**Background**

People in small flats and rented rooms often have no wardrobe. They need a freestanding clothes rack with two hanging rails, one behind the other. Each rail has its own height, so that long coats, shirts and children's clothes can share one rack. It is sold by mail as a kit. The maker produces light household furniture, has no welding shop and buys its metal in stock sections. Planned volume is 100,000 racks a year.

**Goals**

- Each rail carries 20 kg of clothes, spread along it, without slipping or staying bent.
- Each rail goes down to 950 mm above the floor or lower, and can be raised at least 600 mm from its lowest setting.
- At least 600 mm of clear hanging length per rail.
- A bag or hanger hung at the very end of a rail does not slide off.
- A row of shoes, 5 kg in all, stands off the floor underneath.
- One adult assembles the rack and changes its heights without tools.
- Factory cost of 10 euros or less, packed.

**Constraints**

- Footprint of at most 900 x 480 mm.
- Mass of at most 3.5 kg; no piece longer than 900 mm, for the parcel service.
- On a level floor it must not tip with one rail full at its greatest height and the other empty.
- The empty rack is often picked up by a rail and must stay together.
- Indoor use at 5 to 40 °C, with damp coats at times.
- Ordinary hangers are about 430 mm wide, and their hooks pass over a bar of up to 25 mm.
- It stands on its own feet, but must accept castors with 8 mm push-in stems, sold separately.

The designer's answer:

**What 20 kg in the wrong place does**

Twenty kilograms is 196 N. The brief spreads it along the rail, but people push clothes together, so I size for that too. Bunched at mid-span, it bends the rail hardest. Pushed to one end, it puts nearly all its weight on one upright, so with the rail's own weight each height lock must hold about 200 N, not half of that. The third case is one full rail at the top with the other empty, which tries to tip the rack.

**Four posts and long feet**

Two rails with separate heights need two pairs of telescoping uprights. I set them 725 mm apart along the rails and 310 mm front to back. The tees at the rail ends leave 697 mm clear for hangers.

If the uprights stood directly on the floor, a full rail would hang almost over the tipping edge. With 20 kg at 155 mm off centre and a 3 kg rack, the centre of mass lies 135 mm off centre and about 1,420 mm up. Bare posts would leave some 31 mm, or just over 1° of slope. A foot 420 mm long would leave 75 mm, or 3°, and a tug of 11 N at the rail would tip it. The feet are therefore 476 mm long, with the castor holes close to the toes. That keeps a moulding that comes out long within the 480 mm limit and gives about 4°, or a tug of 15 N, though it puts 28 mm more toe in the walkway at each end. As 4° is still little, a label round the left front lower upright asks the buyer to share the weight between the rails, which leaves 238 mm, or 9°. A wall strap would take tools and holes in a rented wall.

Rails 430 mm apart would let hangers pass each other, but even a 480 mm foot would then leave only about 50 mm, or 2°. At 310 mm, hangers at equal heights overlap by about 120 mm. This stays open: the maker has still to say whether that will do, or allow a longer footprint.

**Thin tube, because of the parcel and the price**

All long pieces are mild steel S235 tube. With 0.8 mm walls the tubes alone would weigh 3.6 kg, over the limit. With 0.5 and 0.6 mm they weigh 2.5 kg.

The rail's wall is settled by bunched clothes: 196 N x 725 mm / 4 = 35,500 N mm. A 19 x 0.6 mm tube has a section modulus of 155 mm³, which gives 230 MPa against a yield of 235. A 0.5 mm wall would reach 271 MPa and stay bent. Hooks pass easily over 19 mm.

The upper uprights are the same 19 x 0.6 mm tube, 810 mm long. They slide in lower uprights of 22 x 0.5 mm, 737 mm long. Side braces are 19 x 0.5 mm, and the two shoe bars 16 x 0.5 mm. The bars lie 155 mm apart, so a shoe rests on both.

Only the rails and upper uprights, which hooks and locks rub on, are polished and nickel-chromed. The other tubes are powder coated black, which serves the cost aim.

**Holding a tube at any height**

Spring buttons in holes are the obvious lock. At 50 mm steps over 700 mm they need 15 holes in each of four tubes, 60 per rack, all deburred before plating. The user would also have to press two buttons while lifting. I choose a screw collet, which leaves the sliding length of the tube plain.

A moulded collar sits on each lower upright. Six fingers on its top surround the sliding tube, and a nut with an internal cone of 10° a side closes them. A hand torque of 2 N m pulls the nut down with an estimated 210 N. With plastic friction near 0.2, the cone turns that into 210 / tan 21° = 550 N on the tube. Bare polypropylene (PP) would hold about 110 N, which is too little. An EPDM ring inside the fingers, at a friction of 0.6, should hold 330 N. Both friction values are estimates.

The thread has a 3 mm pitch on 25.1 mm, a lead angle of 2.2°, so the nut stays where it is set. One turn back lifts the cone 3 mm and frees the fingers by 0.5 mm a side. When the cone first touches the fingers, 2 mm are open under the nut. That travel can close them by 0.35 mm a side, to squeeze the ring and take up wear.

**Travel that ends safely**

A PP sleeve on the foot of each upper upright runs inside the lower one and keeps steel off steel. Going up, it meets the collar's shoulder, with the rail at 1,533 mm. The tube's rim is rolled out beneath the sleeve, so a pull on the rail cannot strip it off. Going down, the tees meet the loosened nuts, with the rail at 833 mm.

**Joints without screws or welds**

Welding is out, and screws need holes, tools and loose parts. Every tube is therefore pushed into a PP socket. Three ribs in the socket stand 0.2 mm inside the finished tube's diameter, and the wall flexes between them. Sockets for black tubes are 0.1 mm wider, for the powder. Where an upright enters a foot, collar or tee, a peg in the socket also snaps into a hole punched 12 mm from the tube's end, as friction alone may not carry the rack when it is lifted.

Diagonals along the rails would get in the way of clothes and shoes, so socket depth resists sway: 35 mm for the uprights in the feet, 34 mm at the collars and rails, 31 mm at the tops of the uprights and 29 mm at the braces. The braces plug into branches of the collars, so they need no fittings of their own.

**What the moulds ask for**

At 100,000 racks a year, steel moulds pay for every plastic piece.

- The foot is an open channel with a 2.5 mm wall, drafted to leave its core. Pins form the tube sockets. Crossed ribs between shoe bar and upright stiffen it against twist. Two tapered holes take castor stems.
- Collar, tee and sleeve use split moulds with side cores. The collar's thread forms across the parting.
- The nut's thread is only 0.6 mm high, so the nut strips off its core without unscrewing.
- The latch pegs stand less than 0.7 mm out of the socket walls and have 45° flanks. They too strip off their pins, once the steel round the socket has opened.
- The grip ring is pressed in rubber and strips off its tapered bore.
- The end cap is a hollow plug with a lip 20 mm above the rail's axis, which keeps a bag on the overhang.

The tubes are sawn, punched and deburred before finishing. Only the label, a printed film that isn't modelled, is bought in; castors are the buyer's option.

**Putting it together**

1. Push both shoe bars into one foot and press on the other foot.
2. Press in the four lower uprights, their holes turned to the latches.
3. Press a collar on each end of each brace and snap in the grip rings.
4. Pass each upper upright, with its sleeve already fixed, up through a collar, and screw on the nut.
5. Press each side unit onto its two lower uprights.
6. Fit tees and end caps to the rails, turn the upper uprights' holes to the tees' latches, tighten the nuts and press the rails on.
7. Hang up the clothes, sharing their weight between the rails.

**Check against the brief**

- Load on the rail: met, 115 MPa with the clothes spread along it, and 230 MPa against a yield of 235 if they are bunched at mid-span. Bunched clothes would leave a wall under 0.59 mm bent, so the tube order must make 0.6 mm the least wall.
- Load on the locks: to be tested; 330 N estimated against 200 N. The tightened PP creeps and loses grip, so the test must be a long one, at 40 °C.
- Load on the uprights and their sockets: missed, because of sway (see below).
- Heights: met, 833 to 1,533 mm, each rail separately, against 950 mm at the lowest and 600 mm of travel.
- Hanging length: met, 697 mm against 600. Hooks: met, 19 mm on the rail and 23.5 mm on the tees, against 25. Hangers: open, as they overlap at equal heights.
- Rail ends: met, by the raised lips, which stand 8 mm above the tees.
- Shoes: met; the bars' tops are 32 mm off the floor, and 25 N spread on each bar gives 25 MPa against 235.
- Footprint: met, 807 x 476 mm against 900 x 480.
- Mass: to be weighed, as thin tube walls vary; about 3.0 kg, or 3.3 with the side diagonals, against 3.5. Longest piece: met, 810 mm against 900.
- Tipping on a level floor: met, with the centre of mass 135 mm off centre and the toes at 238. With one rail full at the top and the other empty, a 4° slope or a 15 N tug tips it, and castors, 20 mm inside each toe, leave less. The label doesn't remove that hazard, so I must ask the maker for feet longer than 480 mm.
- No tools: met. Effort is to be tested: rails and shoe bars may need 300 N or more, so the buyer has to lean on them, and the latches add to the push on the uprights. Both ends of a rail must also be moved together: at full height only 64 mm of each upper upright is guided, and uneven lifting binds it. A loaded rail drops once its nuts are loose, so the label must also say to empty it first.
- Lifting by a rail: to be tested. By friction alone a loose push joint may part at 20 to 40 N, against about 15 N a side for the rack's weight. Creep may halve that hold, so the uprights latch into feet, collars and tees, which takes 12 punched holes a rack. The pegs reach 0.4 mm in, less than the 0.5 mm wall of a lower upright, and so clear the sleeve inside. They sit slack in their holes, where creep doesn't wear them down; the test must show what pull they bear.
- Castors: to be tested. With the 0.7° draft of the ribs, the holes would taper from 8.3 to 7.5 mm, and a stem would have to be forced home. Their pins are polished and have only 0.2°, so the holes run from 8.15 to 7.93 mm. An 8 mm stem slides in for two thirds of the depth and is pressed home over the rest; its hold is what needs the test.
- 5 to 40 °C and damp: to be tested. The tubes are coated outside, but the PP joints loosen as they creep in the warmth.
- No welding: met, as every joint is pushed, snapped, rolled or screwed. Stock sections: not shown; tube suppliers must confirm that they stock the 0.5 and 0.6 mm walls.
- Cost: not costed; the packed kit must be priced against the 10 euros before release. Thin tube, push joints and limited chrome serve it; the longer feet and the 12 punched holes add to it, and the diagonals will too.

The main weak spot is sway. Taken as 19 mm tube over its full 1,533 mm, an upright fixed at the foot and free at the top buckles near π² x 210,000 x 1,470 / (4 x 1,533²) = 320 N, so a pair holds 640 N against a loaded rail's 200 N. With the clothes pushed to one end, a single upright's 320 N faces nearly all of that. Sockets that slip or creep take much of that margin. After long full loading at full height, front to back, I estimate that little may remain, so this needs a long test. Each side needs a diagonal from foot to collar, about 0.15 kg, which leaves only the upper 790 mm free to sway; the test must then prove the collars' hold. Sway along the rails, which these diagonals don't resist, has still to be worked out for the sockets alone. The ends of the diagonal have still to be worked out. They must snap in by hand, take push as well as pull, leave no bare tube edge at shin height, and let one foot and one collar serve both sides without pegs that catch the clothes.

The model that follows doesn't have the diagonals yet. I hold back its release until they are in.

design.py (build123d, millimetres) builds the pieces and their assembly, and ends with product, the parts list, where each made piece names the folder of its shop programs. Its other words: bodies: what moves as one, the first standing still; joins: how the copies of a body hold; joints: a tree, each at 0 in the pose drawn; after: joints that move first; holds_by: the pair that keeps a setting, or hand, or load; stops: copies that meet at the end of a range; order: each copy with the way it comes from, and how far; show: about six seconds of the product at work; comes_out: pulls right out; carries: the load of its use; yearly: how many are made in a year; spec: the ratings, loads, sizes and flows of such a product; lead: screwed in along its way.

FILE: design.py
"""Double-rail garment rack: steel tubes pushed into PP fittings, each rail set by two screw collets."""
from math import radians, tan

from build123d import *


# Frame
SPAN_X, SPAN_Y = 725, 310  # between the uprights
RAIL_Z = 1450
STROKE = 700
LOWER_D, UPPER_D, BAR_D = 22, 19, 16  # rails and braces have the upper uprights' diameter
BLACK_WALL, BRIGHT_WALL = 0.5, 0.6  # of the tubes
LOWER_L, UPPER_L = 737, 810  # ends inside the fittings
WALL, DRAFT, LEAST_DRAFT = 2.2, 1, 0.7  # of the mouldings
TIGHT, LEAD_IN, LEAD_ANGLE = 0.2, 0.4, 15  # undersize of a push fit, and its chamfer
LANDS, LAND_W, BAR_LAND_W, RELIEF = 3, 5, 3, 0.4  # ribs that grip in a socket, and the bore's oversize between them
COAT = 0.1  # what the powder adds to a black tube's diameter; its sockets are so much wider
BAR_LEAD_IN = 1  # a shoe bar's socket opens in a leaning face, so its chamfer runs deeper
LATCH_Z, LATCH_IN, LATCH_D, LATCH_HOLE = 12, 0.4, 2.4, 4  # from an upright's end; the pegs stay within its wall, clear of the sleeve
EDGE_R = 0.4

# Foot
FOOT_L, FOOT_W, FOOT_H, FOOT_DRAFT, FOOT_EDGE_R = 476, 39, 35, 3, 3.5
TOE_L, TOE_DROP = 40, 2
SPINE_W, LEDGE_Z = 25, 24
BOSS_D, BOSS_Z, MIDDLE_BOSS_Z = 28, 38, 41
BAR_PITCH, BAR_BOSS_D, BAR_BOSS_L, BAR_BOSS_LEAN = 155, 21, 35, 5
FOOT_WALL, SEAT_Z, BAR_SEAT = 2.5, 3, 14  # wall, and floors of the sockets
RIBS, RIB_T, RIB_Z = 3, 1.2, 5  # from the middle to each shoe bar
CROSSES, CROSS_Y, CROSS_PITCH, CROSS_ANGLE = 3, 115, 27, 40  # crossed ribs from each shoe bar to its upright
CASTER_PITCH, STEM_D, STEM_DEPTH, STEM_DRAFT = 436, 8.15, 31, 0.2  # empty, barely tapered sockets for 8 mm push-in caster stems

# Collar, measured from the shoulder that rests on the lower upright
COLLAR_D, COLLAR_DEPTH, COLLAR_TOP = 26.5, 34, 4
BRANCH_Z, BRANCH_L = -20, 42
BRACE_SEAT, GUIDE_D = 13, 19.4

# Collet fingers on the collar and the rubber ring inside them
FINGERS, SLOT_W, FINGER_Z, FINGER_TOP, TIP_D, CONE = 6, 2, 24, 37, 22.6, 10
GRIP_RING_D, GRIP_RING_BORE, GRIP_BAND = 20.7, 18.7, 3  # the bore is this narrow only in a band at the fingers' tips
LUG_D, LUG_W, LUG_H = 22.3, 7, 2.5  # two lugs of the ring snap into windows at the fingers' roots

# Thread, shallow enough for the nut to strip off its core
PITCH, TURNS, PITCH_D = 3, 4, 25.1
RIDGE_W, FLANK, CREST_R = 1.2, 30, 0.3
MALE_ROOT, MALE_CREST, NUT_ROOT, NUT_CREST = 24.3, 25.5, 25.8, 24.6
THREAD_Z = 10  # where the collar's ridge starts and these diameters hold

# Collar nut
NUT_D, NUT_NECK_D, NUT_H = 31.5, 25, 42
NUT_BELLY, NUT_NECK_Z = (15, 16), 36
NUT_GAP = 2  # left under the tight nut
NUT_BORE = 19.7
GRIPS, GRIP_R, GRIP_H = 8, 1.2, 0.5

# Guide sleeve and the rim of the upper upright under it
SLEEVE_D, RIM_D = 20.2, 20  # the sleeve grows by its press fit, and passes where the sockets pinch the lower upright
RECESS_W, RECESS_H, RECESS_ANGLE = 1.5, 0.6, 45  # in the sleeve's lower end, for the gate's vestige

# Top tee and end cap, measured from where the axes of rail and upright cross
FITTING_D, TEE_LEG_D = 23.5, 23
TEE_IN, TEE_OUT, TEE_DROP = 14, 38, 42
RAIL_SEAT, UPRIGHT_SEAT = 20, 11
RINGS, RING_X, RING_PITCH, RING_R, RING_DEPTH = 3, 25, 4, 1, 0.4
CAP_T, LIP_Z = 3, 20
PLUG_D, PLUG_ROOT_D, PLUG_L, PLUG_BORE = 19.4, 19.6, 12, 16

# Sizes that follow
SHOULDER_Z = SEAT_Z + LOWER_L
NUT_Z = COLLAR_TOP + NUT_GAP
UPPER_Z = RAIL_Z - UPRIGHT_SEAT - UPPER_L
DOWN = RAIL_Z - TEE_DROP - (SHOULDER_Z + NUT_Z + NUT_H + PITCH)  # until the tees meet the loosened nuts
UP = STROKE - DOWN
SLEEVE_Z = UPPER_Z + BRIGHT_WALL
SLEEVE_L = SHOULDER_Z - SLEEVE_Z - UP  # its rim meets the collar's shoulder at full height
NUT_OFF = TURNS + 1  # turns until a nut leaves its thread
SIDE_X, ROW_Y, BAR_Y = ((-span / 2, span / 2) for span in (SPAN_X, SPAN_Y, BAR_PITCH))
POSTS = dict(enumerate([(x, y) for y in ROW_Y for x in SIDE_X], 1))  # 1 and 2 in front, 3 and 4 behind


def slope(angle):
    return tan(radians(angle))


def thread_wall(d, z):
    """The radius at the collar's height z of the drafted wall that carries a thread."""
    return d / 2 - (z - THREAD_Z) * slope(DRAFT)


def cone_at(r):
    """Radius and collar height of a point on the cone that fingers and nut share."""
    return r, FINGER_TOP - (r - TIP_D / 2) / slope(CONE)


def tube(d, wall, length):
    with BuildPart() as part:
        with BuildSketch():
            Circle(d / 2)
            Circle(d / 2 - wall, mode=Mode.SUBTRACT)
        extrude(amount=length)
    return part.part


def socket(mouth, inward, d, depth):
    """The room of a socket for diameter d. Ribs grip, and the wall flexes between them, so that a hand can push it home"""
    lead_in, land = (BAR_LEAD_IN, BAR_LAND_W) if d == BAR_D + COAT else (LEAD_IN, LAND_W)
    bore, grip = (d + RELIEF) / 2, (d - TIGHT) / 2
    with BuildPart() as room:
        with BuildSketch():
            Circle(bore)
            with PolarLocations(bore, LANDS):
                Rectangle(WALL, land, mode=Mode.SUBTRACT)
            Circle(grip)
        extrude(amount=depth)
        with BuildSketch():
            Circle(grip + lead_in)
        extrude(amount=2 * WALL, taper=LEAD_ANGLE)
    return Plane(mouth, z_dir=inward) * room.part


def latch(d, z):
    """A peg on the -Y side of a socket for diameter d, which snaps into the hole in an upright's wall"""
    with BuildPart() as peg:
        Cone(LATCH_D / 2, (LATCH_D + WALL) / 2, WALL / 2, align=(Align.CENTER, Align.CENTER, Align.MIN))
    return Plane((0, LATCH_IN - d / 2, z), z_dir=(0, -1, 0)) * peg.part


def thread(root_d, crest_d, z):
    """A right-hand ridge on a drafted wall, starting on +Y at height z."""
    way = 1 if crest_d > root_d else -1
    root, crest = (root_d - PITCH_D) / 2 - way * CREST_R, (crest_d - PITCH_D) / 2
    wide, narrow = (RIDGE_W / 2 - way * r * slope(FLANK) for r in (root, crest))
    with BuildPart() as ridge:
        with BuildLine():
            Helix(PITCH, TURNS * PITCH, PITCH_D / 2, cone_angle=-DRAFT)
        with BuildSketch(Plane.XZ) as section:
            with Locations((PITCH_D / 2, 0)):
                Polygon((root, -wide), (crest, -narrow), (crest, narrow), (root, wide), rotation=DRAFT, align=None)
            fillet(section.vertices().sort_by_distance((crest_d / 2, 0))[:2], CREST_R)
        sweep(is_frenet=True)
    return Pos(0, 0, z) * Rot(0, 0, 90) * ridge.part


def foot_hull(inset):
    """The foot's outside, or with an inset of one wall the hollow under it."""
    top, spine, ledge = FOOT_H - inset, SPINE_W / 2 - inset, LEDGE_Z - inset
    toe = FOOT_L / 2 - TOE_L
    with BuildPart() as hull:
        with BuildSketch():
            SlotOverall(FOOT_L - 2 * inset, FOOT_W - 2 * inset, rotation=90)
        extrude(amount=top, taper=FOOT_DRAFT)
        with BuildSketch(Plane.YZ):  # sloping toes
            Polygon((toe, top), (FOOT_L / 2, top - TOE_DROP), (FOOT_L / 2, top), align=None)
            mirror(about=Plane.YZ)
        extrude(amount=FOOT_W, both=True, mode=Mode.SUBTRACT)
        rim = hull.edges().filter_by_position(Axis.Z, top - TOE_DROP, top) - hull.edges().filter_by(Axis.X)
        fillet(rim, FOOT_EDGE_R - inset)
        with BuildSketch(Plane.XY.offset(ledge)):  # ledge between the uprights
            Rectangle(FOOT_W, SPAN_Y + 2 * inset)
        extrude(amount=FOOT_H, taper=-DRAFT, mode=Mode.SUBTRACT)
        with BuildSketch(Plane.XZ) as section:  # spine on the ledge
            with Locations((0, ledge)):
                Trapezoid(2 * spine, top - ledge, 90 - FOOT_DRAFT, align=(Align.CENTER, Align.MIN))
            fillet(section.vertices().group_by(Axis.Y)[-1], FOOT_EDGE_R - inset)
        extrude(amount=SPAN_Y / 2 + 2 * WALL, both=True)
    return hull.part


def foot_ribs():
    """Ribs and bosses in the hollow of the foot"""
    with BuildPart() as ribs:
        with BuildSketch(Plane.XY.offset(RIB_Z)):
            with Locations([(0, y * k / RIBS) for y in BAR_Y for k in range(1, RIBS + 1)] + [(0, y) for y in ROW_Y]):
                Rectangle(FOOT_W, RIB_T)
            with GridLocations(0, CASTER_PITCH, 1, 2):
                Rectangle(FOOT_W, RIB_T)
        extrude(amount=FOOT_H, taper=-LEAST_DRAFT)
        for angle in (-CROSS_ANGLE, CROSS_ANGLE):  # the crosses keep the foot from twisting when the rack sways
            with BuildSketch(Plane.XY.offset(RIB_Z)):
                with GridLocations(0, 2 * CROSS_Y, 1, 2), GridLocations(0, CROSS_PITCH, 1, CROSSES):
                    Rectangle(2 * FOOT_W, RIB_T, rotation=angle)
                Rectangle(FOOT_W, SPAN_Y - LOWER_D, mode=Mode.INTERSECT)
                Rectangle(FOOT_W, BAR_PITCH, mode=Mode.SUBTRACT)
            extrude(amount=FOOT_H, taper=-LEAST_DRAFT)
        with BuildSketch():
            with GridLocations(0, SPAN_Y, 1, 2):
                Circle(LOWER_D / 2 + WALL)
            with GridLocations(0, CASTER_PITCH, 1, 2):
                Circle(STEM_D / 2 + FOOT_WALL)
        extrude(amount=FOOT_H, taper=-LEAST_DRAFT)
        with BuildSketch(), GridLocations(0, CASTER_PITCH, 1, 2):
            Circle(STEM_D / 2)
        extrude(amount=STEM_DEPTH, taper=STEM_DRAFT, mode=Mode.SUBTRACT)
        with BuildSketch(Plane.YZ), Locations((0, LEDGE_Z)), GridLocations(BAR_PITCH, 0, 2, 1):
            Circle(BAR_D / 2 + WALL)
            Trapezoid(BAR_D + 2 * WALL + 2 * BAR_D * slope(DRAFT), BAR_D, 90 + DRAFT, align=(Align.CENTER, Align.MIN))
        extrude(amount=FOOT_W, both=True)
        add(foot_hull(FOOT_WALL / 2), mode=Mode.INTERSECT)
    return ribs.part


def make_foot():
    """Its shoe-bar sockets open toward +X. The middle boss is closed."""
    with BuildPart() as foot:
        add(foot_hull(0))
        for y, top in ((-SPAN_Y / 2, BOSS_Z), (0, MIDDLE_BOSS_Z), (SPAN_Y / 2, BOSS_Z)):
            with BuildSketch(Plane.XY.offset(LEDGE_Z)), Locations((0, y)):
                Circle(BOSS_D / 2)
            extrude(amount=top - LEDGE_Z, taper=DRAFT)
        with BuildSketch(Plane.YZ), Locations((0, LEDGE_Z)), GridLocations(BAR_PITCH, 0, 2, 1):  # shoe-bar bosses
            Circle(BAR_BOSS_D / 2)
        extrude(amount=BAR_BOSS_L / 2, both=True)
        with BuildSketch(Plane.XY.offset(LEDGE_Z)), GridLocations(BAR_BOSS_L + FOOT_W, BAR_PITCH, 2, 2):  # their ends lean in
            Rectangle(FOOT_W, FOOT_W)
        extrude(amount=BAR_BOSS_D, taper=-BAR_BOSS_LEAN, mode=Mode.SUBTRACT)
        add(foot_hull(FOOT_WALL), mode=Mode.SUBTRACT)
        with BuildSketch(Plane.XY.offset(MIDDLE_BOSS_Z - FOOT_WALL)):  # the middle boss is cored from below
            Circle(LOWER_D / 2)
        extrude(amount=-FOOT_H, taper=-DRAFT, mode=Mode.SUBTRACT)
        add(foot_ribs())
        for y in ROW_Y:
            add(socket((0, y, BOSS_Z), (0, 0, -1), LOWER_D + COAT, BOSS_Z - SEAT_Z), mode=Mode.SUBTRACT)
            add(Pos(0, y, 0) * Rot(0, 0, 180 * (y > 0)) * latch(LOWER_D, SEAT_Z + LATCH_Z))
        for y in BAR_Y:
            add(socket((FOOT_W / 2, y, LEDGE_Z), (-1, 0, 0), BAR_D + COAT, FOOT_W / 2 + BAR_SEAT), mode=Mode.SUBTRACT)
    return foot.part


def lug_windows():
    """The room of the two windows for the grip ring's lugs"""
    with BuildPart() as windows:
        with BuildSketch(Plane.YZ.offset(UPPER_D / 2)), Locations((0, FINGER_Z)):
            Rectangle(LUG_W + RELIEF, LUG_H + TIGHT, align=(Align.CENTER, Align.MIN))
        extrude(amount=COLLAR_D)
        mirror(about=Plane.YZ)
    return windows.part


def make_collar():
    """Socket, shoulder, threaded guide and collet fingers; the brace's socket points to +Y."""
    cone_r = thread_wall(MALE_ROOT, FINGER_TOP - WALL)
    neck = (thread_wall(MALE_ROOT, COLLAR_TOP), COLLAR_TOP), cone_at(cone_r), (TIP_D / 2, FINGER_TOP)
    pocket = (GRIP_RING_D / 2 + (FINGER_TOP - FINGER_Z) * slope(LEAST_DRAFT), FINGER_TOP), (GRIP_RING_D / 2, FINGER_Z)
    with BuildPart() as collar:
        with BuildSketch(Plane.XZ) as section:
            Polygon((0, -COLLAR_DEPTH), (COLLAR_D / 2, -COLLAR_DEPTH), (COLLAR_D / 2, COLLAR_TOP), *neck, *pocket,
                    (GUIDE_D / 2, FINGER_Z), (GUIDE_D / 2, 0), (0, 0), align=None)
            fillet(section.vertices().filter_by_position(Axis.X, MALE_ROOT / 2, COLLAR_D), EDGE_R)
        revolve()
        with BuildSketch(Plane.XY.offset(FINGER_Z)), PolarLocations(TIP_D / 2, FINGERS):
            Rectangle(2 * WALL, SLOT_W)
        extrude(amount=FINGER_TOP - FINGER_Z, taper=-DRAFT, mode=Mode.SUBTRACT)
        add(lug_windows(), mode=Mode.SUBTRACT)
        with BuildSketch(Plane((0, BRANCH_L, BRANCH_Z), z_dir=(0, -1, 0))):
            Circle(FITTING_D / 2)
        extrude(amount=BRANCH_L)
        add(socket((0, 0, -COLLAR_DEPTH), (0, 0, 1), LOWER_D + COAT, COLLAR_DEPTH), mode=Mode.SUBTRACT)
        add(socket((0, BRANCH_L, BRANCH_Z), (0, -1, 0), UPPER_D + COAT, BRANCH_L - BRACE_SEAT), mode=Mode.SUBTRACT)
        add(latch(LOWER_D, -LATCH_Z))
        add(thread(MALE_ROOT, MALE_CREST, THREAD_Z))
    return collar.part


def make_grip_ring():
    """Rubber lining that the fingers press on the upper upright. It clears the tube at their stiff roots, so a loose nut frees it"""
    with BuildPart() as ring:
        with BuildSketch():
            Circle(GRIP_RING_D / 2)
        extrude(amount=FINGER_TOP - FINGER_Z, taper=-LEAST_DRAFT)
        with BuildSketch():
            Circle(LUG_D / 2)
            Rectangle(COLLAR_D, LUG_W, mode=Mode.INTERSECT)
        extrude(amount=LUG_H)
        Hole(GRIP_RING_BORE / 2)
        Cone(GUIDE_D / 2, GRIP_RING_BORE / 2, FINGER_TOP - FINGER_Z - GRIP_BAND, align=(Align.CENTER, Align.CENTER, Align.MIN), mode=Mode.SUBTRACT)
    return ring.part


def make_collar_nut():
    """Drawn tight: its cone lies on the fingers, and its thread bears up against the collar's."""
    barrel = (NUT_D / 2, 0), NUT_BELLY, (NUT_NECK_D / 2, NUT_NECK_Z)
    inside = [(NUT_BORE / 2, FINGER_TOP + NUT_GAP), cone_at(TIP_D / 2 - NUT_GAP * slope(CONE)), cone_at(MALE_ROOT / 2),
              *((thread_wall(NUT_ROOT, z), z) for z in (FINGER_Z, NUT_Z))]  # in the collar's heights
    lean = slope(DRAFT) * (NUT_H - NUT_NECK_Z)
    with BuildPart() as grip:
        with BuildLine(Plane.XZ):
            ThreePointArc(*((r - GRIP_R + GRIP_H, z) for r, z in barrel))
        with BuildSketch(), Locations((NUT_D / 2 - GRIP_R + GRIP_H, 0)):
            Circle(GRIP_R)
        sweep()
    with BuildPart() as nut:
        with BuildSketch(Plane.XZ):
            with BuildLine():
                ThreePointArc(*barrel)
                Polyline(barrel[-1], (NUT_NECK_D / 2 - lean, NUT_H), (NUT_BORE / 2 - lean, NUT_H),
                         *((r, z - NUT_Z) for r, z in inside), barrel[0])
            make_face()
        revolve()
        with PolarLocations(0, GRIPS, 180 / GRIPS):
            add(grip.part)
        add(thread(NUT_ROOT, NUT_CREST, THREAD_Z - NUT_Z - RIDGE_W))
    return nut.part


def make_guide_sleeve():
    """Guides the upper upright in the lower one and stops it at full height"""
    with BuildPart() as sleeve:
        with BuildSketch():
            Circle(SLEEVE_D / 2)
            Circle((UPPER_D - TIGHT) / 2, mode=Mode.SUBTRACT)
        extrude(amount=SLEEVE_L)
        chamfer(sleeve.faces().sort_by(Axis.Z)[-1].inner_wires()[0].edges(), LEAD_IN / 2)
        with BuildSketch(Plane.YZ), Locations((SLEEVE_D / 2, 0)):  # gate recess
            Trapezoid(2 * RECESS_W, RECESS_H, RECESS_ANGLE, align=(Align.CENTER, Align.MIN))
        extrude(amount=SLEEVE_D, both=True, mode=Mode.SUBTRACT)
    return sleeve.part


def make_top_tee():
    """The rail enters from -X, the end cap from +X, the upright from below."""
    with BuildPart() as tee:
        with BuildSketch():
            with Locations((-TEE_IN, 0)):
                Rectangle(TEE_IN + TEE_OUT, FITTING_D / 2, align=Align.MIN)
            with Locations((RING_X, FITTING_D / 2 + RING_R - RING_DEPTH)), GridLocations(RING_PITCH, 0, RINGS, 1):
                Circle(RING_R, mode=Mode.SUBTRACT)
        revolve(axis=Axis.X)
        with BuildSketch():
            Circle(TEE_LEG_D / 2)
        extrude(amount=-TEE_DROP)
        add(socket((-TEE_IN, 0, 0), (1, 0, 0), UPPER_D, TEE_IN + RAIL_SEAT), mode=Mode.SUBTRACT)
        add(socket((TEE_OUT, 0, 0), (-1, 0, 0), PLUG_D, TEE_OUT - RAIL_SEAT - WALL), mode=Mode.SUBTRACT)
        add(socket((0, 0, -TEE_DROP), (0, 0, 1), UPPER_D, TEE_DROP - UPRIGHT_SEAT), mode=Mode.SUBTRACT)
        add(latch(UPPER_D, -UPRIGHT_SEAT - LATCH_Z))
    return tee.part


def make_end_cap():
    """A plate with a raised lip, on a hollow plug that points to -X."""
    with BuildPart() as cap:
        with BuildSketch(Plane.YZ):
            with Locations((0, (LIP_Z - FITTING_D / 2) / 2)):
                SlotOverall(LIP_Z + FITTING_D / 2, FITTING_D, rotation=90)
        extrude(amount=CAP_T)
        fillet(cap.faces().sort_by(Axis.X)[-1].edges(), CAP_T / 2)
        with BuildSketch(Plane.YZ):
            Circle(PLUG_ROOT_D / 2)
            Circle(PLUG_BORE / 2, mode=Mode.SUBTRACT)
        extrude(amount=-PLUG_L, taper=LEAST_DRAFT)
        fillet(cap.edges().filter_by(GeomType.CIRCLE).filter_by_position(Axis.X, 0, 0).sort_by(SortBy.RADIUS)[0], 2 * EDGE_R)
    return cap.part


def make_lower_upright():
    """A hole near each end takes a latch, so either end may go down"""
    with BuildPart() as upright:
        add(tube(LOWER_D, BLACK_WALL, LOWER_L))
        with BuildSketch(Plane.XZ), Locations((0, LATCH_Z), (0, LOWER_L - LATCH_Z)):
            Circle(LATCH_HOLE / 2)
        extrude(amount=LOWER_D, mode=Mode.SUBTRACT)
    return upright.part


def make_upper_upright():
    """Its lower rim is rolled out under the guide sleeve"""
    with BuildPart() as upright:
        add(tube(UPPER_D, BRIGHT_WALL, UPPER_L))
        with BuildSketch():
            Circle(RIM_D / 2)
            Circle(UPPER_D / 2, mode=Mode.SUBTRACT)
        extrude(amount=BRIGHT_WALL)
        with BuildSketch(Plane.XZ), Locations((0, UPPER_L - LATCH_Z)):  # for the tee's latch
            Circle(LATCH_HOLE / 2)
        extrude(amount=UPPER_D, mode=Mode.SUBTRACT)
    return upright.part


def make_hanging_rail():
    return tube(UPPER_D, BRIGHT_WALL, SPAN_X + 2 * RAIL_SEAT)


def make_side_brace():
    return tube(UPPER_D, BLACK_WALL, SPAN_Y - 2 * BRACE_SEAT)


def make_shoe_bar():
    return tube(BAR_D, BLACK_WALL, SPAN_X + 2 * BAR_SEAT)

if __name__ == "__main__":
    foot, collar, ring, nut = make_foot(), make_collar(), make_grip_ring(), make_collar_nut()
    sleeve, tee, cap = make_guide_sleeve(), make_top_tee(), make_end_cap()
    lower, upper, rail = make_lower_upright(), make_upper_upright(), make_hanging_rail()
    brace, bar = make_side_brace(), make_shoe_bar()
    posts = POSTS.values()
    locks = [Location((x, y, SHOULDER_Z), (0, 0, 180 * (y > 0))) for x, y in posts]
    tops = [Location((x, y, RAIL_Z), (0, 0, 180 * (x < 0))) for x, y in posts]
    assembly = Compound(children=[
        *[Location((x, 0, 0), (0, 0, 180 * (x > 0))) * foot for x in SIDE_X],  # Foot
        *[Location((SIDE_X[0] - BAR_SEAT, y, LEDGE_Z), (0, 90, 0)) * bar for y in BAR_Y],  # Shoe bar
        *[Location((x, y, SEAT_Z), (0, 0, 180 * (y > 0))) * lower for x, y in posts],  # Lower upright
        *[lock * collar for lock in locks],  # Collar
        *[Location((x, ROW_Y[0] + BRACE_SEAT, SHOULDER_Z + BRANCH_Z), (-90, 0, 0)) * brace for x in SIDE_X],  # Side brace
        *[lock * Location((0, 0, FINGER_Z)) * ring for lock in locks],  # Grip ring
        *[lock * Location((0, 0, NUT_Z)) * nut for lock in locks],  # Collar nut
        *[Location((x, y, UPPER_Z), (0, 0, 180 * (x < 0))) * upper for x, y in posts],  # Upper upright
        *[Location((x, y, SLEEVE_Z)) * sleeve for x, y in posts],  # Guide sleeve
        *[top * tee for top in tops],  # Top tee
        *[top * Location((TEE_OUT, 0, 0)) * cap for top in tops],  # End cap
        *[Location((SIDE_X[0] - RAIL_SEAT, y, RAIL_Z), (0, 90, 0)) * rail for y in ROW_Y],  # Hanging rail
    ])

RAILS = {"front rail": (1, (1, 2)), "rear rail": (2, (3, 4))}  # its rail and its posts
SIDES = {1: (1, 3), 2: (2, 4)}  # the posts of each foot and brace


def copies(piece, numbers=POSTS):
    return [f"{piece}-{n}" for n in numbers]


def made(material, finish, *names, **flags):
    return {name: {"folder": name.lower().replace(" ", "_"), "material": material, "finish": finish, **flags} for name in names}


def post_at(n):
    return [*POSTS[n], SHOULDER_Z]


def nuts(angle, numbers=POSTS):
    return {f"nut {n}": angle for n in numbers}


product = {
    "name": "Double-rail telescoping garment rack",
    "yearly": 100000,
    "pieces": {
        **made("PP", "black plastic", "Foot", "Collar", "Collar nut", "Guide sleeve", "Top tee", "End cap"),
        **made("rubber EPDM", "black rubber", "Grip ring"),
        **made("mild steel S235", "black paint", "Lower upright", "Side brace", "Shoe bar"),
        **made("mild steel S235", "chrome", "Hanging rail"),
        **made("mild steel S235", "chrome", "Upper upright", set=True),
    },
    "bodies": {
        "frame": ["Foot-1"],
        **{f"nut {n}": [f"Collar nut-{n}"] for n in POSTS},
        **{name: [f"Hanging rail-{r}", *(c for piece in ("Upper upright", "Guide sleeve", "Top tee", "End cap") for c in copies(piece, ends))]
           for name, (r, ends) in RAILS.items()},
    },
    # Each socket presses with its three ribs only; the guide sleeves press all round
    "joins": [[a, b, "press"] for a, b in (
        *((bar, foot) for bar in copies("Shoe bar", (1, 2)) for foot in copies("Foot", SIDES)),
        *((f"Lower upright-{n}", f"Foot-{s}") for s in SIDES for n in SIDES[s]),
        *((f"Side brace-{s}", f"Collar-{n}") for s in SIDES for n in SIDES[s]),
        *((f"Hanging rail-{r}", f"Top tee-{n}") for r, ends in RAILS.values() for n in ends),
        *zip(copies("Lower upright"), copies("Collar")),
        *zip(copies("Upper upright"), copies("Guide sleeve")),
        *zip(copies("Upper upright"), copies("Top tee")),
        *zip(copies("End cap"), copies("Top tee")),
    )] + [[f"Upper upright-{n}", f"Guide sleeve-{n}", "stake"] for n in POSTS] + [[f"Grip ring-{n}", f"Collar-{n}", "snap"] for n in POSTS] + [[a, b, "snap"] for a, b in (  # latches
        *((f"Lower upright-{n}", f"Foot-{s}") for s in SIDES for n in SIDES[s]),
        *zip(copies("Lower upright"), copies("Collar")),
        *zip(copies("Upper upright"), copies("Top tee")),
    )],

    "joints": [
        # A nut can go two thirds of a turn past 0, bending the fingers further to take up scatter and wear
        *({"name": f"nut {n}", "type": "screw", "on": "frame", "moves": f"nut {n}", "at": post_at(n), "axis": [0, 0, 1],
           "pitch": PITCH, "range": [0, 360 * NUT_OFF], "comes_out": True} for n in POSTS),
        *({"name": name, "type": "slide", "on": "frame", "moves": name, "at": post_at(a), "axis": [0, 0, 1], "range": [-DOWN, UP],
           "after": nuts(360, (a, b)), "holds_by": [f"Grip ring-{a}", f"Upper upright-{a}"]} for name, (r, (a, b)) in RAILS.items()),
    ],
    "stops": [
        *({"joint": name, "at": UP, "between": [f"Guide sleeve-{a}", f"Collar-{a}"]} for name, (r, (a, b)) in RAILS.items()),
        *({"joint": name, "at": -DOWN, "between": [f"Top tee-{a}", f"Collar nut-{a}"]} for name, (r, (a, b)) in RAILS.items()),
    ],
    "order": [
        {"put": ["Foot-1"]},
        {"put": copies("Shoe bar", (1, 2)), "from": [1, 0, 0], "travel": 50},
        {"put": ["Foot-2"], "from": [1, 0, 0], "travel": 50},
        {"put": copies("Lower upright"), "from": [0, 0, 1], "travel": 50},
        *({"group": f"upright {n}", "steps": [
            {"put": [f"Upper upright-{n}"]},
            {"put": [f"Guide sleeve-{n}"], "from": [0, 0, -1], "travel": 50},
        ]} for n in POSTS),
        *({"group": f"side {s}", "steps": [
            {"put": [f"Side brace-{s}"]},
            {"put": [f"Collar-{a}"], "from": [0, -1, 0], "travel": 50},
            {"put": [f"Collar-{b}"], "from": [0, 1, 0], "travel": 50},
            {"put": copies("Grip ring", (a, b)), "from": [0, 0, 1], "travel": 50},
            *({"put": [f"@upright {n}"], "from": [0, 0, -1], "travel": UPPER_L} for n in (a, b)),
            *({"put": [f"Collar nut-{n}"], "path": [[0, 0, NUT_OFF * PITCH], [0, 0, UPPER_L]], "lead": PITCH, "at": post_at(n)}
              for n in (a, b)),
        ]} for s, (a, b) in SIDES.items()),
        *({"put": [f"@side {s}"], "from": [0, 0, 1], "travel": 150} for s in SIDES),
        *({"group": name, "steps": [
            {"put": [f"Hanging rail-{r}"]},
            *({"put": [f"{piece}-{n}"], "from": [way, 0, 0], "travel": 50} for piece in ("Top tee", "End cap") for n, way in zip(ends, (-1, 1))),
        ]} for name, (r, ends) in RAILS.items()),
        *({"put": [f"@{name}"], "from": [0, 0, 1], "travel": 50} for name in RAILS),
    ],
    "show": [
        {"move": nuts(360), "seconds": 1},
        {"move": {"front rail": -450}, "seconds": 2.5},
        {"move": {"rear rail": UP}, "seconds": 1.5},
        {"move": nuts(0), "seconds": 1},
    ],
    "carries": [{"on": [rail], "newtons": 196} for rail in copies("Hanging rail", (1, 2))],  # 20 kg spread along each rail
    "spec": {"size": [807, 476, None], "grams": 3000},
}
